**Product**
An SF6 gas-insulated ring main unit for 12 kV town substations: two bays for the cable ring, and one protected bay for a transformer.

**Why**
Utilities and factories are renewing old substations in small, damp rooms. They want to isolate a cable fault and restore supply quickly, without opening anything live.

**Volume and cost**
- 400 units a year
- Factory cost aim: €12,000

**Electrical duty**
- 12 kV, 630 A in all bays, 50 Hz, 75 kV impulse
- 20 kA for 3 s, 50 kA peak
- The transformer bay clears faults by itself and is restored without spare parts

**Must fit**
- Floor space 1,550 mm wide and 1,300 mm deep; height 2,350 mm
- At most 1,000 kg, to suit site lifting gear
- Three single-core cables per bay from a trench, 36 mm diameter, 240 mm² copper
- Cable connectors for EN 50181 type C, M16
- 24 V DC station supply

**Operation and safety**
- Worked from the front by hand without supply, or by remote command
- Hand force at most 200 N; a slow hand must not slow the switching
- A live ring cable cannot be earthed
- A cable compartment opens only when its cable is earthed
- Hot gas from a fault in the gas space must not reach the operator
- Cabinet IP4X

**Life**
- 30 years without topping up gas
- 2,000 operations of the transformer bay's fault protection

**Who makes it**
We are a medium-voltage switchgear maker with fabrication, machining, copper-working, assembly and high-voltage test shops. Regular suppliers offer metal casting, forging, resin and plastics moulding, pressings, extrusions, springs, plating and electrical components.

---

**What the duty demands**

The main path carries 630 A and must survive 20 kA for 3 s. The tank holds 0.4 bar gauge in service, but its walls must also hold until a relief disc opens at 2 bar. On the 1.25 x 1.14 m rear wall that is 0.2 MPa x 1.425 m² = 285 kN. This load shapes the tank more than normal filling does.

**Arranging three bays around one gas space**

1. **One common tank.** Three separate tanks would have two junctions. With a bushing on each side for three phases, that is 12 more bushings and seals. One tank, 1,250 x 580 x 1,140 mm, lets three plain busbars join the bays. The price is that a gas fault takes out all three.

2. **Poles one behind another.** Each switch has its poles at 130 mm pitch from front to back, so its shaft points straight at the operator. Side by side, the 440 mm between its end plates would outgrow the 420 mm bay, and each switch would need a right-angle drive.

3. **Cables below, drives in front, controls above.** The tank's front steps back 100 mm over the bushings, whose axes lie 720 mm above the floor. At 120 mm pitch, the 80 mm connectors leave 40 mm between them.

4. **Relief under the tank.** A 200 mm disc opens into the rear half of the middle bay, behind a steel bulkhead. This space is already there, so a duct adds no depth. Its 66 slots of 100 x 10 mm give 660 cm², twice the disc's 314 cm², and face away from the operator.

**Switching the ring and protecting the branch**

5. **Load-break switches in the ring, a vacuum breaker in the branch.** Breakers everywhere would add six interrupters and two fast drives, against the cost aim. Ring faults can be cleared upstream. Fuses in the branch would need spares on site, and 12 kV links stop well short of 630 A.

6. **One blade set for closed, open and earthed.** The positions lie 45° apart, so a blade cannot touch line and earth together. Open, its edge stands about 73 mm from either contact. A separate earthing switch would need another set of blades. The branch uses the same arrangement as a disconnector and earths its cable through the closed breaker. With the cable cover off, a gate blocks the Off button. With the cover on, the button's lid must be padlocked during cable work.

7. **Copper sized at its narrowest piece.** Two 30 x 5 mm blades give 300 mm², and the busbars are 40 x 8 mm. Outside the bolted joints, the main path's narrowest section is at the blades' 8 mm link-pin holes, 2 x 22 x 5 = 220 mm²: 630/220 = 2.9 A/mm². In 3 s at 20 kA it warms by about 91² x 0.022 x 3/3.45 = 158 K. Sliding contacts are silvered.

8. **Vacuum contacts with 8 mm gap and 4 mm wipe.** Each contact spring has a rate of 188 N/mm. About 1.5 mm of wipe is lost as the parts give, leaving (54 - 45.5) x 188 = 1,600 N. The shared end plates close the three poles' 4,800 N within one frame, so the tank wall does not carry it.

**Keeping a thin tank tight**

9. **3 mm stainless 304 with ribs and stays.** A plain rear wall would need about 21 mm: 0.35 x 0.2 x 1,140²/21² = 206 MPa with clamped edges. That wall alone would weigh about 240 kg. Ribs alone also fail: at 225 mm pitch and 1,230 mm span, a 40 x 60 x 3 mm rib would see about 930 MPa. Six 16 mm stays tie the upper three rear ribs to posts on the front wall, and two webs hold the lowest. At an estimated 27 kN, the most loaded stay bears 27,000/201 = 134 MPa. Stainless resists damp, and is not magnetic around single phases.

10. **A welded rear wall.** A bolted cover would add nearly 5 m of gasket. Welding removes that leak path, but repairs inside then mean cutting the tank. The bushing and relief flanges are milled after welding, because their O-rings need flat faces.

**Making speed independent of the hand**

11. **A spring thrown past dead centre.** The socket winds for 75° before the 45° throw begins. The lever's head can run 90° ahead of the hand, and the motor has an overrunning clutch, so neither holds the blades back. Peak spring torque is about 25 N m; at the lever's 376 mm arm that is 66 N before friction. The motor gives 10 x 70/17 = 41 N m.

12. **A charged spring for the breaker.** It gives an estimated 56 J, against 32 J into the other springs and 13 J of friction. A 150 x 25 mm flywheel carries the cam through its hold while the trip latch settles. The latches are case-hardened for repeated use.

**Making the safe order mechanical**

13. **Flags driven with the blades also lock the covers.** Until the cable is earthed, a flag stands over the cover's locking rod. The cover can rise less than 7 mm, while its hooks catch for 11 mm. In the branch, an open breaker blocks the rod too.

14. **A voltage-controlled earthing lock.** In each ring bay a pawl props the earthing shaft. The operator can lift it only when the voltage indicator reports a dead cable, and both indicator and lock need 24 V. On the station's supply alone, a power cut would leave the cable unearthed. So each ring panel has a battery unit with eight lithium cells, whose button feeds the two for 5 minutes. A sliding bar keeps the switching and earthing shafts from leaving open together.

**Making 400 a year**

- **Cabinet:** mostly 2 mm sheet, laser-cut, folded and powder coated. Large press dies would serve only 1,200 covers a year. Bends in this sheet have an inside radius of one thickness.
- **Tank:** laser-cut sheet and sawn sections, welded; seal housings turned.
- **Epoxy bushings and rotors:** moulded round their metal inserts, 3,600 and 1,200 a year. A nose on each bushing sits in a pocketed clamp and takes the connector's tightening torque.
- **Links and arc-chute holders:** pressed from BMC, with draft; 3,600 and 2,400 a year.
- **Blades and splitter plates:** blanked, since 7,200 and 9,600 a year can carry a die.
- **Drives:** laser-cut plates with bearing seats bored afterwards; turned shafts and hobbed gears.
- **Bought:** interrupters, motors, coils, bearings, seals, gauges, bursting disc, relay, meters, voltage indicators, battery units, vent mesh, locks, current transformers and cable connectors.

**Assembly from the gas space outward**

1. Weld the tank with its rear open; mill the sealing flanges.
2. Fit bushings, spindles, seals, valve and disc.
3. Build the switches and breaker aside, set each pole's wipe, and install them through the rear.
4. Fit busbars, earth copper and desiccant; weld the rear.
5. Mount drives and gauges; leak-test and fill.
6. Slide the tank into the bay frames; connect its earth strap.
7. Fit cable ends, control boxes, walls and roof.
8. Fit panels, covers and doors; wire and test.

**Check against the brief**

- **12 kV, 75 kV impulse, 630 A heating, 20 kA for 3 s and 50 kA peak:** to be tested.
- **Space:** met, about 1,391 x 1,160 x 2,096 mm over handles, relay and screw heads, against 1,550 x 1,300 x 2,350 mm. The relief slots need free space behind them.
- **Mass, 1,000 kg:** to be weighed. The design mass is 896 kg with the braced tank.
- **Cables, type C connectors and 24 V DC:** met. Each bay's gland plate has three 36 mm holes; the connectors are for 240 mm² and fit the bushings' 46 to 56 mm cones with M16 threads; the control devices are for 24 V.
- **Branch clears faults and is restored without spares:** missed when the 24 V supply fails, since relay and trip coil depend on it. While it lasts, they clear the fault and no part has to be replaced; clearing to be tested. The relay must give way to one powered by the branch's current transformers, with its own low-energy trip release, blocked while the cable is earthed. Whether they can drive that release against the latch has to be worked out.
- **Hand operation without supply:** met while the ring bays' cells are good. The ring switches, disconnector and breaker can be worked by hand. To earth a ring cable, indicator and lock take 4 W for 5 minutes from the battery unit: 4/24 x 5/60 = 0.014 Ah of its 1.4 Ah. Its cells will have to be checked and replaced.
- **Remote command:** provided for the ring switches and breaker; the disconnector and earthing are worked by hand. The buyer must still be asked whether that is enough; if not, they need motors too, and the ring bays' earthing pawls a powered release. Switching speed is to be tested.
- **Hand force, 200 N:** 66 N calculated; friction to be tested.
- **Slow hand:** met. Past dead centre a socket has at most 66° left to run, and the lever's head runs 90° free.
- **No earthing of a live ring cable:** provided by indicator, lock and pawl; function to be tested.
- **Cover locked until earthed:** met, under 7 mm of rise, or under 9 mm if panel and drive stray by 2 mm, against 11 mm of catch.
- **Hot gas away from the operator:** to be tested. The tank's ribs reach an estimated 230 MPa as the disc opens, about the yield strength of 304, so they may bend for good. Whether the welds stay shut as they do, also with a disc that bursts late, has to be worked out before release; if not, the ribs need thicker walls or more stays.
- **Cabinet IP4X:** missed. Mesh with 0.8 mm openings keeps a 1 mm wire out of the 10 mm floor vents, but the 10 mm relief slots allow only IP2X. They need a flap that the gas throws open, the lever sockets need caps, and the gaps round doors, cable covers, shutters and buttons need seals. How the flap opens in time, and how caps and seals leave the shutters and buttons free, has to be worked out. Heating and gas relief must be tested with these in place.
- **30 years without topping up:** to be tested; four rotary seals are the moving leak paths.
- **2,000 breaker operations:** to be tested.
- **€12,000:** not costed. Ring switches instead of breakers, folded sheet, and tooling kept for repeated small parts serve it.

The thinnest drive margin is at the disconnector blades: an estimated 18.5 N m against 15.5 N m of drag. Contact friction needs early testing.

The model below still has the 24 V relay, and open relief slots, lever sockets and gaps. I won't release it until both are changed and the tank's welds are shown to stay shut as the disc bursts; the relay comes first, because a fault that isn't cleared can set the transformer on fire.

design.py (build123d, millimetres) builds the pieces and their assembly, and ends with product, the parts list, where each made piece names the folder of its shop programs. Its other words: bodies: what moves as one, the first standing still; joins: how the copies of a body hold; joints: a tree, each at 0 in the pose drawn; stops: copies that meet at the end of a range; loops: pins that close a linkage; couples: gears, screws, belts and cables; followers: pushed along until they touch; springs: their two ends; order: each copy with the way it comes from, and how far; show: about six seconds of the product at work; yearly: how many are made in a year; spec: the ratings, loads, sizes and flows of such a product; drives: what moves each axis; harnesses: wires and cables with their ends, holds and runs, cut to length; fills: oil, gas, sand, potting or vacuum in a vessel, not drawn. Part 1 of 10:

FILE: design.py
"""SF6 ring main unit, 12 kV 630 A: two load-break switch bays and one vacuum breaker bay."""
from contextlib import contextmanager
from math import acos, atan, atan2, cos, degrees, dist, hypot, pi, radians, sin, sqrt, tan

from build123d import *


# x runs right from the middle bay, y back from the door faces, z up. Places on the front are (u, z), u from the bay's middle.


def polar(r, angle, centre=(0, 0)):
    return centre[0] + r * cos(radians(angle)), centre[1] + r * sin(radians(angle))


def swung(point, angle, origin=(0, 0)):
    """A point of a frame that stands at origin, turned by angle."""
    return polar(point[1], angle + 90, polar(point[0], angle, origin))


def heading(a, b):
    return degrees(atan2(b[1] - a[1], b[0] - a[0]))


def grid(firsts, seconds):
    return [(a, b) for a in firsts for b in seconds]


def both(size, middle=0):
    return middle - size, middle + size


# ---------------------------------------------------------------- sizes: cabinet
BAY = 420
BAYS = (-BAY, 0, BAY)
HALF = BAY / 2
SIDE = 1.5 * BAY
T = 2  # cabinet sheet, bent with an inside radius of one thickness
FRAME_Y, BACK_Y = 25, 965
FRAME_TOP = 1700
FRAME_LIP = 30
RIVET_HOLE, SHEET_PILOT, STRIP_PILOT = 5.1, 3.8, 5  # before coating, for blind rivets 4.8 and sheet screws ST4.8 and ST6.3
CLEAR = {4: 4.5, 5: 5.5, 6: 6.6, 8: 9, 10: 11, 12: 13.5, 16: 17.5}
PITCH = {3: 0.5, 4: 0.7, 5: 0.8, 6: 1, 8: 1.25, 10: 1.5, 12: 1.75, 16: 2}
TAP_DRILL = {3: 2.5, 4: 3.3, 5: 4.2, 6: 5, 8: 6.8, 10: 8.5, 12: 10.2, 16: 14}
FINE = 1.5  # pitch of the damper's thread
DOWEL_GRIP, TURNED_GRIP = 0.02, 0.035  # holes for m6 dowels are reamed so much under size, turned press seats (s6) are so much over their holes

BASE_H, BASE_W, CROSS_WALL = 63, 40, 4
BASE_WALL = TAPPED_T = 8  # what is tapped M8
BASE_X, BASE_Y = 620, 35
LEVELLER_X, LEVELLER_OUT, LEVELLER_LENGTH = (-605, -185, 235, 605), 22, 30
WELD_NUTS = {8: (14, 6.5, 10.5), 10: (17, 8, 12.5), 12: (19, 10, 15)}  # DIN 929: flats, height, and the hole that centres it
LEVELLER_WAY = 20  # the screws go in through the upper flange
ANCHOR_X = both(450)
FLOOR_Y, FLOOR_TOP, FLOOR_BACK = 42, 93, 958
FLOOR_BOLT_U, FLOOR_BOLT_IN = 150, 23
GLAND_HOLE = 64  # one opening takes all three cables, so that no steel closes round a single phase
FLOOR_VENTS = grid((-153, 0, 153), (80,))
SILL_H, CABLE_RAIL_H = 60, 40
SILL_BOLTS = grid(both(195), (109, 134))
SHELF_Z = 940
BULKHEAD_Y, BAY_WINDOW = 418, (460, 110, 885, 565)
FRONT_WINDOW_Y, FRONT_WINDOW_LAND = (130, 375, 225), 25  # from, to in the cable room, to beside the drive

WALL_Z = (75, 1832)
STRIP_BACK = 108
STRIP_SCREWS = grid((43,), (160, 467, 774, 1081, 1552))
RIVET_ROWS = [368 + 208.5 * i for i in range(7)]
WALL_RIVETS = grid((180, 285), RIVET_ROWS)
BAY_RIVETS = WALL_RIVETS[3:7:3] + [(900, 520)]
REAR_Y, REAR_SCREW_U = BACK_Y - T, 195  # the rear wall lies on the flanges of duct plates and side walls, and comes off backward
VENT_SLOT, VENT_SLOTS = (100, 10), grid((-120, 0, 120), range(140, 580, 20))  # twice the bursting disc's area
REAR_SCREW_Z = (180, 540, 1140, 1740)  # the lower two go into the bay plates
REAR_SCREWS, RELIEF_SCREWS = grid(both(BAY + REAR_SCREW_U), REAR_SCREW_Z), grid(both(REAR_SCREW_U), REAR_SCREW_Z[:2])
DUCT_BACK, DUCT_TOP = 316, 1777
DUCT_SCREWS = grid((336,), (1712, 1750))
TOP_T = 1.2  # the ceiling under the lower roof
RAIL_Z, RAIL_T = (WALL_Z[1] - TOP_T - 50, WALL_Z[1] - TOP_T), 12
RAIL_BOLTS = grid((432, 618, 804), (1800,))
LIFTING_PINS = grid((295, 900), (1800,))
VALVE_AT = (594, 1034)
VALVE_COVER = (212, 208, 33)
VALVE_COVER_SCREWS = grid(both(116, VALVE_AT[0]), [VALVE_AT[1] + 92 * i for i in (-1, 0, 1)])
BOW_Y, BOW_Z, BOW_SPAN = both(50, VALVE_AT[0]), 1025, 128
HOOK_Y, HOOK_Z, HOOK_SCREW_Z = (391, 724), 789, (825, 843)
LEVER_X, LEVER_D, LEVER_BAR = -660, 28, 374
WALL_PLUG = (732, 448)
EARTH_BAR_Z, EARTH_BAR = 205, (40, 5)
EARTH_BOLT_U, SCREEN_BOLT_U = 60, (-150, -95, -40)  # for the bay's own earth leads, and one for each cable's screen
EARTH_TERMINAL_X = (-678, -648)

COVER_Z, COVER_DEPTH = (145, 948), 23
# A cover rises straight, and rides forward off its hooks at 13; the raised rod's foot leaves it 15.5.
# Locked, it rises by the gaps under and over the rod, and stays behind the hooks' straight catch
COVER_LIFT, HOOK_CATCH, HOOK_RAMP, ROD_FOOT = 12, 11, 2, (3.5, 5.5)
PASSING = 3  # between what the panel and what a drive carries, which stray by 2
COVER_HOOKS, HOOK_HEEL = grid(both(195), (300, 800)), 5  # a hook's heel bears on the flange below its slot
COVER_HOLES = grid(both(190), (929,))
HANDLE_Z, HANDLE_W = 832, 160

PANEL_Z = (973, 1698)
PANEL_SCREWS = grid(both(191), (992, 1331, 1670))
PANEL_SCREW_HEAD, PANEL_SCREW_SOCKET = [(9, 0), (9, 1.5), (6, 2), (5.3, 4.8), (4, 6), (0, 6)], (4, 2.5)
PANEL_SCREW = (9, FRAME_Y - T, 10)  # shoulder, its length, and the thread's
GAUGE_AT, GAUGE_HOLE = (147, 1110), 61
INDICATOR_AT, INDICATOR_CUT = (130, 1044), (92, 45)
BATTERY_AT, BATTERY_DEPTH = (130, 1479), 50  # in the ring's panels, with the indicator's cut-out
EARTH_LOCK_AT, EARTH_LOCK_CUT, EARTH_LOCK_KNOB, EARTH_LOCK_DEPTH = (17, 1095), (42, 59), (11, -16), 78
BOLT_Y, BOLT_THROW, BOLT_SLIDE, BOLT_GAP = 70, 12, (-2, 16), 2.5  # the lock's bolt lifts the pawl that holds the earthing shaft
FLAG_WINDOW, MIMIC_HOLE = (15, 36), 20
SWITCH_U, SWITCH_Z, SWITCH_SPAN = -122, 1189, 170  # the two sockets stand above and below the rotor
SWITCH_SOCKET, SWITCH_FLAG_R, SWITCH_MIMIC_R = 48, 56, 80
SWITCH_SLOT_U, SWITCH_SLOT, SWITCH_TAB = -77, (23, 115), 38
SWITCH_SHUTTER_TRAVEL = SWITCH_SLOT[1] - SWITCH_SLOT[0] - SWITCH_TAB
# A switch shutter stands open for the lever, so far across for the motor, and shut for a padlock. Only in between does its sensor see steel
MOTOR_SETTING, SHUTTER_SENSOR_AT = 24, (-90.5, 1224)
PADLOCK_HOLE, PADLOCK_OUT, SLOT_W = 8, 10, 7
ISOLATOR_U, ISOLATOR_Z, ISOLATOR_SPAN = 17, 1523, 120  # the disconnector's sockets stand side by side
ISOLATOR_DROP = 36  # its rotor lies under them
ISOLATOR_SOCKET, ISOLATOR_FLAG_R = 35, 41
ISOLATOR_SLOT_Z, ISOLATOR_SLOT, ISOLATOR_TAB = 1508, (80, 136), 18
ISOLATOR_SHUTTER, ISOLATOR_SHUTTER_TRAVEL = (58, 37), ISOLATOR_SLOT[1] - ISOLATOR_SLOT[0] - ISOLATOR_TAB
OFF_AT, ON_AT = (-33, 1263), (27, 1187)
COLLAR, LID_T, LID_HINGE, LID_SWING, HASP = (22, 24), 2.5, (26, 24), 120, (-30, 16)  # the buttons' clear covers: radius and height; hinge and padlock hole
BLOCK_R, BLOCK_GAP = 8.5, 2  # a finger blocks a button so near its axis, and so far behind its head
BAR_T, BAR_Y, BAR_DROP, BAR_FOOT, BAR_SENSOR_AT = 1.5, 2.2, 8, (-4, 1160, 35), (12, 1155)  # the closing bar
BREAKER_FLAG_AT, BREAKER_MIMIC_AT, COUNTER_AT = (24, 1260), (-79, 1305), (-107, 1256)
CHARGE_AT, CHARGE_WINDOW_AT, CHARGE_FLAP_AT = (143, 1245), (97, 1238), (143, 1270)
GRIP_AT = (-142, 1478)
RATING_AT, RATING_PLATE = (113, 1366), (124, 75)

BOX_BACK, BOX_TOP, BOX_LIP = 245, 2062, 15
CHEEK_Z = 1695
CHEEK_SCREWS = [(166, 1792), (85, 1749), (166, 1708)]
CHEEK_RIVET = (173, 1905)
DECK_SCREWS = grid(both(193), (70, 200))
DOOR_Z, DOOR_DEPTH = (1704, BOX_TOP), 20
DOOR_PIVOT = (-198, 10)
HINGE_Z, HINGE_RIVET_Y, HINGE_RIVET_GAP, HINGE_T = (1840, 1970), 75, 52, 5
HINGE_RIVETS = [(HINGE_RIVET_Y, z) for middle in HINGE_Z for z in both(HINGE_RIVET_GAP / 2, middle)]
LOCK_AT = (159, 1883)
DEVICE_HOLE, METER_CUT = 22.3, 68  # IEC 60947-5-1 and IEC 61554 cut-outs
SWITCH_DOOR = {"meter": (2, 1965), "lamps": {"Green lamp": (-62, 1838), "Red lamp": (-6, 1838)},
               "buttons": [(-62, 1764), (-6, 1764)], "selector": (57, 1764), "reset": (-118, 1762)}
BREAKER_DOOR = {"meter": (88, 1936), "lamps": {"Green lamp": (63, 1852), "Red lamp": (118, 1852), "White lamp": (-118, 1764), "Amber lamp": (-74, 1764)},
                "buttons": [(-22, 1764), (30, 1764)], "selector": (94, 1764), "reset": (-164, 1764)}
LEGEND_DROP, DOOR_BUTTON_TRAVEL = 39, 4
RELAY_AT, RELAY_SIZE, RELAY_CUT, HOOD_DEPTH = (-46, 1909), (174, 206), (112, 182), 113
RELAY_SCREWS = grid(both(74, RELAY_AT[0]), both(69, RELAY_AT[1]))
HOOD_SCREWS = grid((-142, 29), both(69, RELAY_AT[1]))
DIN_Z, DIN_LENGTH, DIN_SCREW_U = 1900, 360, both(165)

ROOF_X, ROOF_FRONT, ROOF_TOP, ROOF_EDGE = 690, -45, 2096, 24
RISER_Y = 291
LOW_ROOF_TOP, LOW_ROOF_SLOPE, LOW_ROOF_EDGE = 1930, 2.4, 42
LOW_ROOF_RUN, LOW_ROOF_STEP, LOW_ROOF_LENGTH = 634, 30, 744
FASCIA_SCREW = (310, -17)
BEARER_Y = (615, 945)
GUSSET_SCREWS = [(208, 2082), (277, 2012)]

# ---------------------------------------------------------------- sizes: tank and cable ends
TANK_X, TANK_Y, TANK_Z, TANK_T = 625, (300, 880), (620, 1760), 3
STEP_Y, STEP_Z = 400, 940  # the front wall folds back over the bushings
PAD = 16  # flanges and bosses are welded on round rim and bore, so no gas reaches their threads
SEAT_STOCK = 2  # faced off the O-rings' flanges after welding
TANK_FIX_U, TANK_BOSS_Z, TANK_BOLT_Y = 180, 1670, 897
TANK_FIX_X = (*both(TANK_FIX_U), *both(BAY + TANK_FIX_U))
POST_X = (-400, -200, 0, 200, 316, 510)
REAR_RIB_Z = (850, 1075, 1295, 1530)
# Stays tie the rear ribs to the posts, and two webs the lowest rib to floor and front. Ribs and posts then bear at most 75 MPa
# in hot gas (0.65 bar), 115 MPa pumped out, and 230 MPa, short of a plastic hinge, when the disc bursts
STAY_D, STAYS = 16, [(POST_X[post], REAR_RIB_Z[rib]) for post, rib in ((1, 1), (5, 1), (1, 2), (3, 2), (0, 3), (2, 3))]
STAY_PAD = (50, 40, 15)  # lies across a post or rib, and takes the stay's pull into its side walls
WEB_X, WEB_TOP, WEB_TENON = both(200), 890, 60
# The ribs run out to the corners, where the next wall takes their load in its plane
RIB, RIB_LENGTH, POST_Z = (40, 60, 3), 1230, (STEP_Z + 2 * TANK_T, TANK_Z[1] - TANK_T)
TOP_RIB_X, CROSS_RIB_LENGTH = [252 * (i - 1.5) for i in range(4)], 560
END_RIB, LOW_RIB, LOW_RIB_Z = (40, 60, 4), (25, 460, 15), 790
END_RIB_Z = (STEP_Z + TANK_T + END_RIB[1] / 2, 1245, 1510)
STANDOFF = 68
HOUSING_Y = (270, 335)
GAUGE_PIPE, GAUGE_SPIGOT, GAUGE_VALVE = 226, 14, 24
# 314 cm2: an arc of 9 MW raises the pressure no further once the disc has burst
DISC_AT, DISC_BORE, DISC_RIM, DISC_RING = (0, 770), 200, 270, 212
DISC_BOLTS = [polar(122, 22.5 + 45 * i) for i in range(8)]
BUSHING_U, BUSHING_Y, BUSHING_Z = (-120, 0, 120), STEP_Y - PAD, 720
CONE = (46, 56, 90)  # EN 50181 outer cone, type C: tip, foot, length
BUSHING_FLANGE, BUSHING_COLLAR, BUSHING_INSIDE = 14, 34, 95
SCREEN_R, SCREEN_Z, SCREEN_T, SCREEN_TAB, SCREEN_TAB_END = 22, (-24, 30), 0.8, (4.7, 11), 59  # 20 pF to the rod; tab 6.3 x 0.8, IEC 61210
ROD_KNURL = (-78, -58)  # takes the connector's 50 N m into the resin
CLAMP, CLAMP_T, CLAMP_BOLTS = (392, 128), 20, grid(both(60), both(50)) + grid(both(182), (0,))
BUSHING_KEY, KEY_PLAY, BUSHING_POCKET, TAB_WAY = (14, 57), 0.25, 101, 20  # a nose on the flange's rim holds the connector's 50 N m
STRAP_AT, EARTH_PAD = (150, 638), (100, 25)
CABLE_Y, CABLE_D, CABLE_Z, CONNECTOR_LEG = 250, 36, (20, 630), 58
LUG_D, PALM_T, PALM_Z = 28, 10, (-30, 18)  # the palm, about its stud
CLEAT_Z, TRANSFORMER_Z, CLEAT_SCREW = 250, 330, 32

# ---------------------------------------------------------------- sizes: switches, about their rotors
POLE_MID, POLE_PITCH = 595, 130
POLES = (-POLE_PITCH, 0, POLE_PITCH)
CHEEK_GAP, END_PLATE_T = 440, 4
JOURNAL, JOURNAL_SEAT = 32, 36
PIVOT, CRANK_R, THROW = (85, -70), 70, 45  # closed, open and earthed lie one throw apart
BLADE, TONGUE, PINCH_R = (170, 30, 5), 10, 115
BAR_EDGE = 3  # radius on the edges of drawn copper
SOCKET_DEPTH, SOCKET_PLAY = 25, 0.15  # a spindle's hexagon is loose in its shaft, which may lie a third of a degree askew
STUB_D, STUB_LENGTH = 28, 80
BEAM, BEAM_HOLE, BEAM_END_HOLE = (25, 50), 11, 13
LOWER_BEAM, UPPER_BEAM = (52.5, -125), (52.5, 138)
POST_BOLT, POST_FOOT, SHOE = (97, -118), -146, 8
CONTACT_TOP, EARTH_FACE, EARTH_BAR_SCREW = 185, 290, 262
SPLITTERS, SPLITTER_T, SPLITTER_ROOT = [114 + 9 * i for i in range(4)], 1.5, 119
SWITCH_FIXINGS = [(22, -150), (270, -150), (10, 120)]
BUSBAR, BUSBAR_RISER_X = (40, 8), 64
ROD_D, ROD_BEND, ROD_FLAT, ROD_END = 20, 40, 60, 20

# ---------------------------------------------------------------- sizes: breaker poles
BOTTLE_U = ISOLATOR_U - POST_BOLT[0]
BOTTLE_TOP = ISOLATOR_Z - ISOLATOR_DROP + POST_FOOT - SHOE - 1
BOTTLE_LENGTH, CONTACT_GAP, WIPE = 200, 8, 4  # spindle, crossbar and thrust beam give by 1.5 of the wipe
PUSHROD, PUSHROD_SPIGOT, CONTACT_SPRING, CROSSBAR = 58, 10, 44, (28, 32)
POLE_SETTING, THIN_NUT = 8, 5  # each pushrod's stud screws 3 in or out of its stem to set that pole's wipe, and is locked by a nut
THRUST_BEAM, THRUST_BEAM_AT = (40, 80), (45, -113)
THRUST_BOLTS = grid(THRUST_BEAM_AT[:1], both(25, THRUST_BEAM_AT[1]))
MAIN_CRANK = 35
CROSSBAR_Z = BOTTLE_TOP - BOTTLE_LENGTH - POLE_SETTING - PUSHROD - CONTACT_SPRING - CROSSBAR[1] / 2
MAIN = (BOTTLE_U + MAIN_CRANK, CROSSBAR_Z - (CONTACT_GAP + WIPE) / 2)
MAIN_SWING = 2 * degrees(atan((CONTACT_GAP + WIPE) / 2 / MAIN_CRANK))
OVERTRAVEL = 0.5  # of the crossbar past closed; the cam takes four fifths of it, so that the trip latch drops in freely
MAIN_OVER = degrees(atan(((CONTACT_GAP + WIPE) / 2 + OVERTRAVEL) / MAIN_CRANK)) - MAIN_SWING / 2
CROSSBAR_SLOT, CROSSBAR_WAY = 16, grid((BOTTLE_U,), (CROSSBAR_Z + OVERTRAVEL, CROSSBAR_Z - CONTACT_GAP - WIPE - 1.5))
TERMINAL_BOLT, TERMINAL_BEAM = (-168, 1152), (-121, 1127.5)


def on_branch(points):
    """(u, z) of points about the disconnector's rotor, which faces the other way; a corner keeps its radius."""
    return [(ISOLATOR_U - a, ISOLATOR_Z - ISOLATOR_DROP + b, *radius) for a, b, *radius in points]


BRANCH_SHAFTS = [MAIN, *on_branch([(0, 0)])]
BREAKER_FIXINGS = grid((-140, -14), (SWITCH_Z + SWITCH_FIXINGS[0][1],)) + on_branch(SWITCH_FIXINGS[1:])

# ---------------------------------------------------------------- sizes: drives
SHAFT, PLAY, HEX = 20, 0.04, 17
PLATE_T, PILLAR, PLATE_EDGE, MOTOR_PLATE_EDGE = 6, 60, 95, 125
BUSH_SEAT, MOTOR_SEAT, FREEWHEEL_SEAT, CRANK_SEAT, HEX_SEAT = 26, 40, 46.95, 16, HEX - 0.06
LATCH_SEAT, BACKSTOP_SEAT, BACKSTOP_LENGTH, BACKSTOP_FLANGE, BACKSTOP_JOURNAL = 12, 36, 26, 10, SHAFT - 0.01
REAR_PLATE_Y = TANK_Y[0] - STANDOFF  # a drive piece is placed by its rear face
MID_PLATE_Y = REAR_PLATE_Y - PLATE_T - PILLAR
FRONT_PLATE_Y = MID_PLATE_Y - PLATE_T - PILLAR
ARM_Y, LEVER_Y, ROCKER_Y, DRIVER_Y, WHEEL_Y, DISC_Y, TOGGLE_Y, FLAG_Y, NOSE_Y = 222, 209.5, 203, 194.7, 182.5, (156.5, 109.5), 130, 22, 6
FACE, HUB, CROSS_PIN_BACK = 10, 22, 16  # of wheels and pinions
DRIVE_PILLARS = grid((-66, 80), both(150))  # the outer standoffs leave a land for their welds at the tank's edge
WIND = 75  # a socket turns so far alone, until its spring is past dead centre, and then takes its rocker along
STROKE = WIND + THROW
TOGGLE_LEAD = 16  # of the spring's pins: on opening, dead centre comes 21 degrees before the blades have to move
DISC_R, STOP_R, PIN, STOP_ROD = 42, 30, 12, 14
PIN_SEAT, STOP_SEAT = PIN - DOWEL_GRIP, STOP_ROD - DOWEL_GRIP
# A floating lever on the output arm adds the throws of the two rockers. It gears the rotor down to about a half where the blades slide
# in their contacts, and up in between. Pins are (radius, angle), slots (from, to, angle) about their pins
OUTPUT_PIN, OUTPUT_LOBE = (30, -65), (34, 115)
SWITCH_DRIVE = {"span": SWITCH_SPAN, "turn": 0, "sense": -1, "eccentric": 30, "rotor": (0, 0), "rockers": [(51, -49), (65, -68)],
                "slots": [(-26, 1.5, 66), (-4.5, 28.5, -21)], "flags": (140, 45)}
ISOLATOR_DRIVE = {"span": ISOLATOR_SPAN, "turn": 90, "sense": 1, "eccentric": 24, "rotor": (-ISOLATOR_DROP, 0), "rockers": [(72, -163), (69, 175)],
                  "slots": [(-28.5, 1.5, 85), (-46.5, 13, 46)], "flags": (20, -65)}
FLAG_ROD, FLAG_ROD_R, FLAG_SEAT = 10, 52, 7  # a rod takes each flag along with its rocker, which moves only with the blades
FLAG_ROD_SEAT = FLAG_ROD - DOWEL_GRIP
SEAT, SLACK = 20, 0.3
LOCK_TRAVEL, LOCK_NOSE, LOCK_RAMP = 6, 8, 30  # the interlock bar's pressure angle grows from this to 38 degrees
LOCK_T, LOCK_RIB = 7, (28, 10, 8.2)  # its rib takes the side force of a lever that is forced: centres, width, height
MODULE, PINION, WHEEL = 2, 17, 70
MESH = MODULE * (PINION + WHEEL) / 2
MOTOR_SCREWS, MOTOR_FLANGE_T = grid(both(38), (0,)), 6
SWITCH_FLAG_RIM, SWITCH_LOCK_RIM, ISOLATOR_FLAG_RIM, LOCK_ROD_Y = 68, 45, 54, 19
FLAG_T, POINTER_HUB, BACKLASH = 3, 8, 0.15
GATE_W, GATE_Y, GATE_R, GATE_FOOT = 20, 6.5, 11, 70  # a gate slides between shutter and cup, to so near the socket's middle
ROD_SPRING, ROD_GUIDE_H, CLAW_T, NECK_PLAY = 17, 32, 3, COVER_LIFT + ROD_FOOT[0]  # the claw rises in the rod's neck as the cover rides off its hooks
# The pawl of the earthing lock, about the rotor: its pivot, its spring's pin, and the level at which the lock's bolt pushes its tail
PAWL_AT, PAWL_HOOK, PAWL_BITE = (100, -41), (68, -32), 9
PAWL_TAIL = EARTH_LOCK_AT[1] + EARTH_LOCK_KNOB[1] - SWITCH_Z
BREAKER_VANE, OPEN_VANE_Z, SIDE_FINGER, FINGER_Y = (12, 1241, 54, 1273), (1280, 1326), 16, 8
V3, V3_HOLES, V3_PLUNGER = (27.8, 15.9, 10.3), [(-11.1, 5.15), (11.1, -5.15)], 6.3  # microswitch size V3, DIN 41635 form A
V3_HINGE, V3_ROLLER_AT, V3_ROLLER = (-11.5, 8.2), (25, 3.6), 4.8
V3_FREE, V3_PRESSED, V3_SWING = 6.9, 5.8, 6.8  # its lever's slope; a cam turns it 0.6 of plunger past the switching point

BREAKER_PILLARS = grid((-170, 165), (985, 1360))
# Places about a latch's pivot. The roller lies 0.5 past centre, so that its load draws the hook in
LATCH_BUTTON, LATCH_ROLLER, LATCH_TAIL, LATCH_ANCHOR, LATCH_COILS = (-8, 41), (-75, 0.5), (24, 0), (32, 55), grid((-46,), (70, 62))
TRIP_T, TRIP_LIFT, TRIP_BITE, BUFFER = 6, 14.7, 6, (12, 22, 12)  # the trip latch is light, and a buffer ends its swing both ways
TRIP_TILT, CLOSE_TILT = 15, 58.5
TRIP_PIVOT = swung(LATCH_BUTTON, TRIP_TILT + 180, OFF_AT)
CLOSE_PIVOT = swung(LATCH_BUTTON, CLOSE_TILT + 180, ON_AT)
LATCHES = [(TRIP_PIVOT, TRIP_TILT), (CLOSE_PIVOT, CLOSE_TILT)]
STOP_ROLLER_R, ROLLER = 40, 26
CAMSHAFT = swung(polar(STOP_ROLLER_R, -90, LATCH_ROLLER), CLOSE_TILT, CLOSE_PIVOT)
TRIP_ROLLER = swung(LATCH_ROLLER, TRIP_TILT, TRIP_PIVOT)
CAM_ROLLER, FLAG_PIN, OPENING_PIN, OPENING_ANCHOR = (60, 1010), (-141, 1016), (-59, 1068), (-180, 1047)
CAM_BASE, CAM_TOP, CAM_HUB, CAM_NOTCH, CAM_PIN = 29, 64, 50, -34, 26
# The cam holds the breaker home from 90 to 148 degrees, and has left it wholly free to open after 166. The flywheel stretches that hold
# to 18 ms and more, in which the trip latch comes to rest, and carries the cam on to 175 degrees at least
FLYWHEEL, FLYWHEEL_HOLES = (150, 25), [polar(36, 90 * i + 45) for i in range(4)]
CAM_ROLLER_D, CAM_START, CAM_RISE, CAM_DWELL, CAM_FALL = 30, 256, 92, 38, 25
NOTCH_LAG = 4  # the motor is switched off 15 degrees past dead centre, where the spring overcomes the friction
LEVER_T, CRANK_T, CAM_ARM_TIP = 12, 16, 12
LATCH_SPRING_Y, OPENING_SPRING_Y, CLOSING_SPRING_Y = 174, 188, 106
LATCH_HOOK, OPENING_HOOK, CLOSING_HOOK = 8, 12, 20  # the pins that these springs hang on
CHARGE_PIVOT, CHARGE_FLAG_Y = polar(105, 90, CAMSHAFT), 137
CLOSING_ANCHOR, CLOSING_CRANK, CLOSING_LEAD = (-175, 1088), 25, 20
TRIP_ARM, DAMPER_TURN, DAMPER_STROKE = 14, heading(MAIN, TRIP_ROLLER) + MAIN_SWING, 12
DAMPER_AT = swung((150, TRIP_ARM), DAMPER_TURN, MAIN)
CHARGE_REACH = dist(CAMSHAFT, CHARGE_AT)
IDLER = polar(MODULE * WHEEL, heading(CAMSHAFT, CHARGE_AT)
              + degrees(acos(((MODULE * WHEEL) ** 2 + CHARGE_REACH ** 2 - MESH ** 2) / (2 * MODULE * WHEEL * CHARGE_REACH))), CAMSHAFT)
CHARGE_MOTOR = polar(MESH, 90, IDLER)
FLAG_POSTS = grid((FLAG_PIN[0],), (1140, 1260))
# The ends of the breaker flag's slots lie beyond its travel, so that it is never the stop
FLAG_DROPS = [FLAG_PIN[1] - polar(dist(MAIN, FLAG_PIN), heading(MAIN, FLAG_PIN) + turn, MAIN)[1] for turn in (-2 * MAIN_OVER, MAIN_SWING + 4 * MAIN_OVER)]
GEAR_Y, CAM_Y, LATCH_Y = WHEEL_Y + HUB - FACE + PLATE_T + PILLAR, 209, 196
BUTTON_TRAVEL, COIL_STROKE = 11, 12
BLOCKER_R, BLOCKER_T, BLOCKER_FOOT, BLOCKER_PIN, BLOCKER_TRAVEL = 11, 10, 1034, (ON_AT[0], 1075), 28.5
BUTTON_CAM, ON_ROLLER_Y, BRACKET_Z, BRACKET_SCREWS = 10.2, 104, (1200, 1228), grid((12,), (1207, 1221))
POST_HOLE, POST_SPIGOT, POST_STUD, POST_FOOT_H = 13, 3.5, 20, 20  # a post is centred in its plate and drawn tight by a nut M12

# Coil springs: wire, outside diameter, active coils, free length
COILS = {"Pinch spring": (2, 14, 4, 21), "Contact spring": (6, 32, 4, 54), "Switch spring": (6, 38, 9, 128), "Isolator spring": (6, 40, 5, 80),
         "Button spring": (1.2, 14, 16, 80), "Latch spring": (1.2, 12, 24, 50), "Opening spring": (5, 38, 8, 102), "Closing spring": (8, 56, 15, 205),
         "Rod spring": (0.8, 10.5, 9, 45), "Trip spring": (1.6, 12, 20, 51)}
HOOK_GROOVES = {"Latch spring": 6, "Trip spring": 6, "Opening spring": 9, "Closing spring": 12}  # the diameters that their loops bear on

# ---------------------------------------------------------------- sizes: wiring
GROMMET_HOLE, TIE_HOLE = 46, 7
DECK_GROMMET, SHELF_GROMMET, BUS_GROMMET = (150, 210), (175, 208), (-125, 1805)
INLET_AT, INLET_HOLE, INLET_TOP = (110, 330), 20, 22  # the station's 24 V is plugged in from the trench
DEVICE_U = {"fuse": -125, "close relay": -75, "trip relay": -35, "strip": 70}
MODULAR, STRIP, STRIP_WAYS = (35.6, 85, 44), (149, 47.7, 31.5), 24  # wide, high, shoulder
TOP_TIES, STRIP_TIE, RELAY_TIE = grid((-165, -105, -60, -5), (2005,)), (70, 1785), (-5, 1805)
BUS_TIES, SIDE_TIE, DECK_TIE = grid((-60, 85, -187), (1810,)), (175, 1975), (122, 1742)
SCREEN_LEAD_Z, BULKHEAD_TIES = 545, (450, 320)
TAP_LEAD_Z, DRIVE_LEAD_HOLDS = 830, grid((55, 120), (1290,))  # on the tank's front
TRUNK_Y, TRUNK_LEGS, TRUNK_IN = 240, (25, 18), 17
TRUNK_Z = [1630 - 145 * i for i in range(5)] + [1005 - 125 * i for i in range(6)]
DOOR_TIES, LACING_BAR, RAIL_TIE = (-140, -90, -35, 25, 85), 12, 60
SWITCH_TIES, ISOLATOR_TIES = grid((15, 80), (115,)), grid((62,), (10, -95))  # on the drives' rear plates
COIL_TIES = [((-118, 1210), 0), ((-118, 1300), 0), ((-40, 1355), 90), ((95, 1355), 90), ((162, 1300), 90)]
COUNTER_TIE = (-110, 1355)
SENSOR_Z, SENSOR = TRANSFORMER_Z + 25, (66, 30)

# ---------------------------------------------------------------- sketches and features that many pieces share
CUT = Mode.SUBTRACT
FRONT, BACK, LEFT, RIGHT, UP, DOWN = (0, -1, 0), (0, 1, 0), (-1, 0, 0), (1, 0, 0), (0, 0, 1), (0, 0, -1)
HERE, OVER = Location(), Rot(180, 0, 0)


def corner_path(points):
    """Lines through points (place, radius), with an arc at each inner corner that has a radius, or a chamfer if that is negative."""
    edges, start = [], points[0][0]
    for (before, _), (corner, radius), (after, _) in zip(points, points[1:], points[2:]):
        back, on = (before - corner).normalized(), (after - corner).normalized()
        half = radians(back.get_angle(on)) / 2
        first, last = (corner + way * (radius / tan(half) if radius > 0 else -radius) for way in (back, on))
        if (first - start).length > 1e-5:
            edges.append(Edge.make_line(start, first))
        if radius > 0:
            edges.append(Edge.make_three_point_arc(first, corner + (back + on).normalized() * (radius / sin(half) - radius), last))
        elif radius:
            edges.append(Edge.make_line(first, last))
        start = last
    return edges, start


def outline(*corners):
    """A face through corners (a, b) or (a, b, radius)."""
    points = [(Vector(*c[:2]), c[2] if len(c) > 2 else 0) for c in corners]
    _, start = corner_path([points[-2], points[-1], points[0]])
    return Face(Wire(corner_path([(start, 0), *points, points[0]])[0]))


def rect(a0, b0, a1, b1, r=0):
    return outline((a0, b0, r), (a1, b0, r), (a1, b1, r), (a0, b1, r))


def window(at, size, r=0):
    return rect(at[0] - size[0] / 2, at[1] - size[1] / 2, at[0] + size[0] / 2, at[1] + size[1] / 2, r)


def rounds(d, spots=((0, 0),)):
    return [Face(Wire.make_circle(d / 2, Plane((*spot, 0)))) for spot in spots]


def hexagon(flats, at=(0, 0)):
    return outline(*[polar(flats / sqrt(3), 60 * i, at) for i in range(6)])


def tie_holes(spots, across=90):
    """Pairs of holes with a bridge between them for a cable tie."""
    return rounds(TIE_HOLE, [polar(side, across, spot) for spot in spots for side in both(TIE_HOLE)])


def arm(a, ra, b, rb):
    """Two circles and the tangents between them; a slot, if they are alike."""
    way, spread = heading(a, b), degrees(acos((ra - rb) / dist(a, b)))
    root = [polar(ra, way + turn, a) for turn in (spread, 180, -spread)]
    tip = [polar(rb, way + turn, b) for turn in (-spread, 0, spread)]
    return Face(Wire([Edge.make_three_point_arc(*root), Edge.make_line(root[2], tip[0]), Edge.make_three_point_arc(*tip), Edge.make_line(tip[2], root[0])]))


def bow(r, start, end, width, centre=(0, 0)):
    """A curved slot with round ends."""
    outer, inner = ([polar(r + side * width / 2, a, centre) for a in (start, (start + end) / 2, end)] for side in (1, -1))
    return Face(Wire([Edge.make_three_point_arc(*outer), Edge.make_three_point_arc(outer[2], polar(width / 2, end + 90, polar(r, end, centre)), inner[2]),
                      Edge.make_three_point_arc(*inner[::-1]), Edge.make_three_point_arc(inner[0], polar(width / 2, start - 90, polar(r, start, centre)), outer[0])]))


def sector(r, start, end):
    rim = [polar(r, a) for a in (start, (start + end) / 2, end)]
    return Face(Wire([Edge.make_line((0, 0), rim[0]), Edge.make_three_point_arc(*rim), Edge.make_line(rim[2], (0, 0))]))


def folded(t, *line, inside=1):
    """The section of a bent sheet along its middle line, with an inside radius of so many thicknesses."""
    ways = [heading(a, b) for a, b in zip(line, line[1:])]
    sides = {1: [], -1: []}
    for point, coming, going in zip(line, [ways[0], *ways], [*ways, ways[-1]]):
        turn = (going - coming + 180) % 360 - 180
        for side, corners in sides.items():
            radius = 0 if abs(turn) < 1e-6 else (inside + (side * turn < 0)) * t
            corners.append((*polar(t / 2 / cos(radians(turn / 2)), coming + turn / 2 + side * 90, point), radius))
    return outline(*sides[1], *sides[-1][::-1])


def teeth(count):
    """An involute spur gear, 20 degrees, with a tooth on +x."""
    pitch_r = MODULE * count / 2
    base_r, root_r, tip_r = pitch_r * cos(radians(20)), pitch_r - 1.25 * MODULE, pitch_r + MODULE
    involute = lambda r: tan(acos(base_r / r)) - acos(base_r / r)
    half = lambda r: degrees((pi * MODULE / 2 - BACKLASH) / 2 / pitch_r + involute(pitch_r) - involute(max(r, base_r)))
    flank, edges = (max(base_r, root_r), pitch_r, tip_r), []
    for i in range(count):
        at = 360 * i / count
        up, down = ([polar(r, at + side * half(r)) for r in flank] for side in (-1, 1))
        foot, heel = (polar(root_r, at + side * half(root_r)) for side in (-1, 1))
        edges += [Edge.make_three_point_arc(*up), Edge.make_line(up[2], down[2]), Edge.make_three_point_arc(*down[::-1]),
                  Edge.make_line(heel, polar(root_r, at + 360 / count - half(root_r)))]
        if base_r > root_r:
            edges += [Edge.make_line(foot, up[0]), Edge.make_line(down[0], heel)]
    return Face(Wire(edges))


def pulled(plane, way, sketch, start, end, mode):
    faces = [Pos(Vector(way) * start) * (plane * face) for face in (sketch if isinstance(sketch, list) else [sketch])]
    extrude(faces, amount=abs(end - start), dir=Vector(way) * (1 if end > start else -1), mode=mode)


def along_x(sketch, start, end, mode=Mode.ADD):
    """Extrudes a sketch in (y, z)."""
    pulled(Plane.YZ, (1, 0, 0), sketch, start, end, mode)


def along_y(sketch, start, end, mode=Mode.ADD):
    """Extrudes a sketch in (x, z)."""
    pulled(Plane.XZ, (0, 1, 0), sketch, start, end, mode)


def along_z(sketch, start, end, mode=Mode.ADD):
    """Extrudes a sketch in (x, y)."""
    pulled(Plane.XY, (0, 0, 1), sketch, start, end, mode)


def turned(*profile, mode=Mode.ADD):
    """Revolves corners (r, z) about z."""
    revolve(Plane.XZ * outline(*profile), Axis.Z, mode=mode)


def stepped(start, *steps, mode=Mode.ADD):
    """Round steps (diameter, up to z) along z."""
    profile = [(0, start)]
    for d, end in steps:
        profile += [(d / 2, profile[-1][1]), (d / 2, end)]
    turned(*profile, (0, profile[-1][1]), mode=mode)


def bevelled(start, *steps):
    """Round steps (diameter, up to z) along z with their outer corners chamfered, by 0.5 or by a third number."""
    profile, radii = [(0, start)], [0, *(step[0] / 2 for step in steps), 0]
    for (d, end, *edge), before, after in zip(steps, radii, radii[2:]):
        edge = edge[0] if edge else 0.5
        profile += [(d / 2, z, -edge * (d / 2 - beside > edge + 0.15)) for z, beside in ((profile[-1][1], before), (end, after))]
    turned(*profile, (0, profile[-1][1]))


def stud(d, shoulder):
    """The steps of a thread and of its relief under a shoulder."""
    pitch = PITCH[d]
    return (d, shoulder - (1.5 if pitch <= 1 else 2.5), 0.8 * pitch), (d - 1.6 * pitch, shoulder)


def hexagonal(flats, end):
    """The step that is left of a hexagon bar, before its flats are cut."""
    return 1.2 * flats, end, 0.1 * flats + 0.2


def six_flats(size, start, end, turn=0):
    along_z(Face(Wire.make_circle(size), [(Rot(0, 0, turn) * hexagon(size)).outer_wire()]), start, end, CUT)


def drilled(mouth, way, *steps):
    """A blind hole in steps (diameter, depth) that ends in the drill's point."""
    profile = [(0, 0)]
    for d, depth in steps:
        profile += [(d / 2, profile[-1][1]), (d / 2, depth)]
    section = Plane.XZ * outline(*profile, (0, depth + d / 2 * tan(radians(20))))
    revolve(Location(Plane(mouth, z_dir=way)) * section, Axis(mouth, way), mode=CUT)


def tapped(d, depth, way, *mouths):
    """Blind threads; the tap drill runs on by three pitches."""
    for mouth in mouths:
        drilled(mouth, way, (d, depth), (TAP_DRILL[d], depth + 3 * PITCH[d]))


def hexagon_socket(size, top, depth):
    """Broached down from z = top, over a pilot hole with room for the chips."""
    along_z(hexagon(size), top - depth, top, CUT)
    drilled((0, 0, top), DOWN, (HEX + 0.5, depth + 5))


def flange(a, b, out, rise, depth, lip=0, t=T, inside=1):
    """Folds a sheet along its outer corner a to b. out leaves the sheet, rise is the flange's way; a lip turns in, a negative one out."""
    a, b = Vector(a), Vector(b)
    line = [(-(1 + inside) * t, t / 2), (-t / 2, t / 2), (-t / 2, depth - (t / 2 if lip else 0))]
    if lip:
        line.append((-lip, depth - t / 2))
    section = Plane(a, x_dir=out, z_dir=Vector(out).cross(Vector(rise))) * folded(t, *line, inside=inside)
    extrude(section, amount=(b - a).length, dir=(b - a).normalized())


def pan(plane, way, a0, b0, a1, b1, left=None, right=None, low=None, high=None):
    """A sheet whose outer face lies in the plane, with flanges (depth, lip) toward way times its normal."""
    c0, c1, d0, d1 = a0 + 2 * T * bool(left), a1 - 2 * T * bool(right), b0 + 2 * T * bool(low), b1 - 2 * T * bool(high)
    extrude(plane * rect(c0, d0, c1, d1), amount=T, dir=plane.z_dir * way)
    for legs, start, end, out in ((left, (a0, d0), (a0, d1), -plane.x_dir), (right, (a1, d0), (a1, d1), plane.x_dir),
                                  (low, (c0, b0), (c1, b0), -plane.y_dir), (high, (c0, b1), (c1, b1), plane.y_dir)):
        if legs:
            flange(plane.from_local_coords(start), plane.from_local_coords(end), out, plane.z_dir * way, *legs)


# ---------------------------------------------------------------- the list of pieces
PIECES = {}
GREY, WALL_GREY, ZINC = "#c3cdc9 paint", "#d4d5cc paint", "zinc steel"
PAINTED, WALL_PAINTED = ("steel DC01", GREY), ("steel DC01", WALL_GREY)
PLATED, SHAFT_STEEL, HARD_STEEL = ("mild steel S235", ZINC), ("steel C45", ZINC), ("case-hardening steel 16MnCr5", "blackened steel")
STAINLESS, COPPER, SILVERED = ("stainless steel 304", "stainless steel"), ("copper ETP", "copper"), ("copper ETP", "silver")
FREE_CUTTING, WELDABLE, TOUGH = ("free-cutting steel 11SMnPb30", ZINC), ("structural steel S355", ZINC), ("alloy steel 42CrMo4", ZINC)
LAMINATE, EPOXY = ("G10 laminate", "#e6e6dc plastic"), ("cast epoxy", "#5c1f24 plastic")


def thread(male, d, start, end, pitch=None):
    start, end = ([0, 0, p] if isinstance(p, (int, float)) else list(p) for p in (start, end))
    return {"male": male, "d": d, "pitch": pitch or PITCH[d], "from": start, "to": end}


def made(name, material, finish, like=None, **more):
    """Enters a made piece in the list; like names the piece whose shape and folder it shares."""
    PIECES[name] = {"folder": (like or name).lower().replace(" ", "_"), "material": material, "finish": finish, **more}
    return lambda function: function


def bought(name, sold_as, material=None, finish=None, grams=None, **more):
    """Enters a bought piece in the list."""
    PIECES[name] = {key: value for key, value in dict(bought=sold_as, material=material, finish=finish, grams=grams, **more).items() if value}
    return lambda function: function


# ---------------------------------------------------------------- standard parts
# In tank and drives, a thread without a serrated head, a conical washer or a lock nut is set with thread locker
HEX_HEAD = {8: (13, 5.3), 10: (16, 6.4)}  # flats, height
FLANGE_HEAD = {5: (8, 5.4, 11.8), 6: (10, 6.6, 14.2), 6.3: (10, 6.6, 14.2), 8: (13, 8.1, 18), 10: (15, 9.2, 22.3), 12: (18, 11.5, 26)}  # flats, height, flange
PAN_HEAD = {3: (5.6, 2.4), 4: (8, 3.1), 4.8: (9.5, 3.7), 5: (9.5, 3.7)}


def make_bolt(d, length):
    flats, high, rim = FLANGE_HEAD[d]
    with BuildPart() as part:
        turned((0, -length), (d / 2, -length), (d / 2, 0), (rim / 2, 0), (rim / 2, 0.2 * d), (0, 0.2 * d))
        along_z(hexagon(flats), 0, high)
    return part.part


def make_hex_screw(d, length):
    with BuildPart() as part:
        stepped(-length, (d, 0))
        along_z(hexagon(HEX_HEAD[d][0]), 0, HEX_HEAD[d][1])
    return part.part


def make_screw(d, length):
    head, high = PAN_HEAD[d]
    with BuildPart() as part:
        turned((0, -length), (d / 2, -length), (d / 2, 0), (head / 2, 0), (head / 2, high / 2), (head / 4, high), (0, high))
        for size in ((d, 1), (1, d)):
            along_z(window((0, 0), size), high / 2, high, CUT)
    return part.part


def make_flange_nut(d):
    flats, _, rim = FLANGE_HEAD[d]
    with BuildPart() as part:
        stepped(0, (rim, 0.2 * d))
        along_z(hexagon(flats), 0, d)
        Hole(d / 2)
    return part.part


def make_dowel(d, length):
    with BuildPart() as part:
        stepped(0, (d, length))
    return part.part


def make_cross_pin(d, length):
    with BuildPart() as part:
        turned((0.3 * d, 0), (d / 2, 0, -0.1 * d), (d / 2, length, -0.1 * d), (0.3 * d, length))
        along_z(rect(0, -0.06 * d, d, 0.06 * d), 0, length, CUT)
    return part.part


def make_ring(bore, outside, length, lead_in=0):
    with BuildPart() as part:
        turned((bore / 2, 0, -lead_in), (outside / 2, 0), (outside / 2, length), (bore / 2, length, -lead_in))
    return part.part


def coil_spring(name, length):
    wire, outside, _, _ = COILS[name]
    return make_ring(outside - 2 * wire, outside, length)


def hook_reach(name):
    """From the middle of a pin to the middle of the wire that is hooked round it."""
    return (HOOK_GROOVES[name] + COILS[name][0]) / 2


def hooked_spring(name, centres):  # its loops are drawn closed, and end at the middle of their wire
    """A tension spring between two pins so far apart."""
    wire, outside, _, _ = COILS[name]
    loop, length = outside - wire, centres + 2 * hook_reach(name)
    with BuildPart() as part:
        revolve(Plane.XZ * rect(outside / 2 - wire, loop - wire, outside / 2, length - loop + wire), Axis.Z)
        with Locations(*[Pos(0, 0, z) * Rot(90, 0, 0) for z in (loop / 2, length - loop / 2)]):
            Torus(loop / 2, wire / 2)
        for z in (loop, length - loop):
            along_x(window((0, z), (0.8 * wire, 0.8 * wire)), *both(loop / 2))
        along_z(rounds(2 * outside), 0, length, Mode.INTERSECT)
    return part.part


def make_rivet(grip):
    with BuildPart() as part:
        turned((1.5, 2), (3.2, 1.6), (5, 0.7), (5, 0), (2.4, 0), (2.4, -grip), (3.5, -grip - 1), (2.6, -grip - 4.8), (1.5, -grip - 4.8))
    return part.part


def make_shoulder_screw(d, length, m):
    with BuildPart() as part:
        stepped(-length - 1.6 * m, (m, -length), (d - PLAY, 0), (1.5 * d, 0.75 * d))
        along_z(hexagon(d / 2), 0.3 * d, d, CUT)
    return part.part


def standard(name, *sheet, **more):
    bought(name, *sheet, **more)
    return name


def bolt(d, length):
    return standard(f"Bolt M{d}x{length}", f"serrated hex flange bolt M{d} x {length}, class 8.8, zinc plated, DIN 6921", "steel, class 8.8", ZINC,
                    round(0.006 * d * d * (length + 3 * d), 1), threads=[thread(True, d, 0, -length)])


def hex_screw(d, length):
    return standard(f"Hex screw M{d}x{length}", f"ISO4017 M{d}x{length}")


def screw(d, length):
    return standard(f"Screw M{d}x{length}", f"ISO7045 M{d}x{length}")


def sheet_screw(length=9.5):
    return standard(f"Sheet screw {length}", f"pan head sheet metal screw DIN 7981 F ST4.8 x {length}, zinc plated", "case-hardened steel", ZINC,
                    round(1.4 + 0.11 * length, 1), threads=[thread(True, 4.8, 0, -length, -1.6)])


def flange_nut(d):
    return standard(f"Flange nut M{d}", f"serrated flange nut M{d}, class 8, zinc plated, DIN 6923", "steel, class 8", ZINC, round(0.015 * d ** 3, 1),
                    threads=[thread(False, d, 0, d)])


def dowel(d, length):
    return standard(f"Dowel {d}x{length}", f"ISO2338 {d}x{length}")


def rivet(grip):
    return standard(f"Rivet grip {grip}", f"blind rivet ISO 15979 4.8 x {10 if grip <= 6 else 14}, steel, dome head", "mild steel", ZINC, 2.3, set=True)


def shoulder_screw(d, length, m):
    return standard(f"Shoulder screw {d}x{length} M{m}", f"shoulder screw ISO 7379 {d} x {length}, M{m}", "steel, class 12.9", "blackened steel",
                    round(0.006 * d * d * (length + 2.5 * d)), threads=[thread(True, m, -length, -length - 1.6 * m)])


BAR_SCREW, BAR_WASHER = "hexagon screw M10 x {} with captive conical washer, class 8.8, zinc plated, DIN 6900-5", 2.5


@bought("Bar screw", BAR_SCREW.format(25), "steel, class 8.8", ZINC, 31, threads=[thread(True, 10, 0, BAR_WASHER - 25)])
@bought("Short bar screw", BAR_SCREW.format(20), "steel, class 8.8", ZINC, 28, threads=[thread(True, 10, 0, BAR_WASHER - 20)])
@bought("Long bar screw", BAR_SCREW.format(40), "steel, class 8.8", ZINC, 39, threads=[thread(True, 10, 0, BAR_WASHER - 40)])
def make_bar_screw(length=25):  # its washer keeps a copper joint tight as it warms and cools
    with BuildPart() as part:
        stepped(BAR_WASHER - length, (10, 0), (23, BAR_WASHER))
        along_z(hexagon(HEX_HEAD[10][0]), BAR_WASHER, BAR_WASHER + HEX_HEAD[10][1])
    return part.part


@bought("Strip screw", "hexagon flange head tapping screw ISO 10509 ST6.3 x 13, zinc plated", "case-hardened steel", ZINC, 6, threads=[thread(True, 6.3, 0, -13, -1.8)])
def make_strip_screw():
    return make_bolt(6.3, 13)


@bought("Clinch nut", "CLINCH M6")
def make_clinch_nut():
    with BuildPart() as part:
        stepped(-0.9, (8.7, 0), (11, 4))
        Hole(3)
    return part.part


@bought("Clinch stud", "STUD M5x15", finish=GREY)
def make_clinch_stud():  # painted over with its panel
    return make_dowel(5, 15)


@bought("Lock nut", "all-metal flange lock nut M6, class 8, zinc plated, DIN 6927", "steel, class 8", ZINC, 3.3, threads=[thread(False, 6, 0, 6)])
def make_lock_nut():
    return make_flange_nut(6)


@bought("Weld nut", "hexagon weld nut DIN 929 M12, unplated", "mild steel", WALL_GREY, 16, threads=[thread(False, 12, -1, WELD_NUTS[12][1])])
@bought("Weld nut M10", "hexagon weld nut DIN 929 M10, unplated", "mild steel", WALL_GREY, 10, threads=[thread(False, 10, -1, WELD_NUTS[10][1])])
@bought("Weld nut M8", "hexagon weld nut DIN 929 M8, unplated", "mild steel", WALL_GREY, 6, threads=[thread(False, 8, -1, WELD_NUTS[8][1])])
def make_weld_nut(d=12):  # painted over with its weldment
    flats, high, hole = WELD_NUTS[d]
    with BuildPart() as part:
        along_z(hexagon(flats), 0, high)
        along_z(rounds(hole - 0.2), -1, 0)
        Hole(d / 2)
    return part.part


@bought("Pole nut", "ISO4035 M10")
def make_pole_nut():
    with BuildPart() as part:
        along_z(hexagon(HEX_HEAD[10][0]), 0, THIN_NUT)
        Hole(5)
    return part.part


@bought("Wide washer", "ISO7093 M8")
def make_wide_washer():
    return make_ring(8.4, 24, 2)


@bought("Chute screw", "insulating hex flange bolt M8 x 60, glass-filled polyamide", "PA6-GF30", "#e6e0c8 plastic", 6, threads=[thread(True, 8, 0, -60)])
def make_chute_screw():  # no metal leads from the fixed contact past the splitter plates
    return make_bolt(8, 60)


@bought("Levelling screw", "square head set screw with short dog point DIN 479 M12 x 30, class 5.8, zinc plated", "steel, class 5.8", ZINC, 40,
        threads=[thread(True, 12, 0, 3 - LEVELLER_LENGTH)])
def make_levelling_screw():  # turned with an open spanner from the channel's open side
    with BuildPart() as part:
        stepped(-LEVELLER_LENGTH, (8.5, 3 - LEVELLER_LENGTH), (12, 0))
        along_z(window((0, 0), (13, 13), -1), 0, 12)
    return part.part


@bought("Threaded stud", "ROD M10x45")
def make_threaded_stud():
    with BuildPart() as part:
        stepped(-45, (10, 0))
    return part.part


@bought("Stop rod", "hardened dowel pin DIN 6325 14 m6 x 120", "bearing steel 100Cr6, 60 HRC", "steel", 145)
def make_stop_rod():  # takes the 9 J with which an opening switch arrives
    return make_dowel(STOP_ROD, 120)


O_RING_DEPTH = 3.1


@bought("O-ring", "O-ring 80 x 4, EPDM 70", "rubber EPDM", "black rubber", 4)
@bought("Disc O-ring", f"O-ring {DISC_RING} x 4, EPDM 70", "rubber EPDM", "black rubber", 10)
def make_o_ring(bore=80):  # its groove squeezes it by 22%
    with BuildPart() as part:
        Torus(bore / 2 + 2, 2)
    return part.part


@bought("Bearing inner ring", "BEARING 6004")
def make_bearing_inner_ring():
    return make_ring(20, 27, 12)

@bought("Bearing outer ring", "BEARING 6004")
def make_bearing_outer_ring():
    return make_ring(27.2, 42, 12)


@bought("Rear bearing inner ring", "BEARING 6005")
def make_rear_bearing_inner_ring():
    return make_ring(25, 32, 12)


@bought("Rear bearing outer ring", "BEARING 6005")
def make_rear_bearing_outer_ring():
    return make_ring(32.2, 47, 12)


CIRCLIP_GROOVE, CIRCLIP_T = (19, 1.3), 1.2  # DIN 471 for a shaft of 20


@bought("Circlip", "retaining ring DIN 471 20 x 1.2", "spring steel", "blackened steel", 1.3)
def make_circlip():  # drawn without its eyes
    with BuildPart() as part:
        revolve(Plane.XZ * rect(CIRCLIP_GROOVE[0] / 2, 0, 12.1, CIRCLIP_T), Axis.Z, 340)
    return part.part


@bought("Roller", "BEARING 6000")
def make_roller():  # tight on its m6 pin
    return make_ring(9.99, ROLLER, 8)


@bought("Cam roller", "needle track roller bearing NATR10-PP, 10 x 30 x 15, static load 8 kN", "bearing steel", "steel", 64)
def make_cam_roller():  # on the cam it bears 2.3 kN; on the trip latch 1.2 kN, and 4.3 as it drops on
    return make_ring(9.99, CAM_ROLLER_D, 15)


@bought("Shaft seal", "rotary shaft seal 20 x 35 x 14 with two sprung lips in tandem, grease-filled, EPDM", "rubber EPDM", "black rubber", 20)
def make_shaft_seal():
    with BuildPart() as part:
        for z in (0, 7):
            turned((11, z), (17.5, z), (17.5, z + 7), (16, z + 7), (16, z + 2), (12.5, z + 2), (12.5, z + 6), (10, z + 6), (10, z + 4))
    return part.part


@bought("Bronze bush", "flanged sintered bush 20 x 26 x 15, flange 32 x 3", "sintered bronze SINT-A50, oil-soaked", "bronze, brass-coloured", 27)
def make_bronze_bush():
    with BuildPart() as part:
        turned((SHAFT / 2, -12), (13, -12), (13, 0), (16, 0), (16, 3), (SHAFT / 2, 3, -0.5))
    return part.part


@bought("Backstop", "drawn cup roller clutch with bearings HFL2026, 20 x 26 x 26, 28 N m", "bearing steel", "steel", 30)
def make_backstop():  # a drawn cup is over size until it is pressed in; its needles then leave a bore of F8
    return make_ring(SHAFT + 0.03, BUSH_SEAT + 0.04, BACKSTOP_LENGTH, lead_in=0.5)


@bought("Latch bush", "dry bush 10 x 12 x 6", "steel with PTFE lining", "grey plastic", 1.5)
def make_latch_bush():
    return make_ring(10, LATCH_SEAT + 0.04, PLATE_T)


MICROSWITCH = "auxiliary changeover switch, size V3, with roller lever, 10 A, sealed, with three leads"


@bought("Auxiliary switch", MICROSWITCH, "pbt", "black plastic", 6.1)
def make_auxiliary_switch():
    _, high, thick = V3
    with BuildPart() as part:
        along_z(window((0, 0), V3, 1), 0, thick)
        for z in (0, thick - 2.4):
            along_z(window(V3_HINGE, (3, 2)), z, z + 2.4)
        along_z(rounds(1.6, [V3_HINGE]), 1, thick - 1, CUT)
        along_z(rounds(3.1, V3_HOLES), 0, thick, CUT)
        along_y(rounds(4, [(V3_PLUNGER, thick / 2)]), 2, high / 2, CUT)
    return part.part
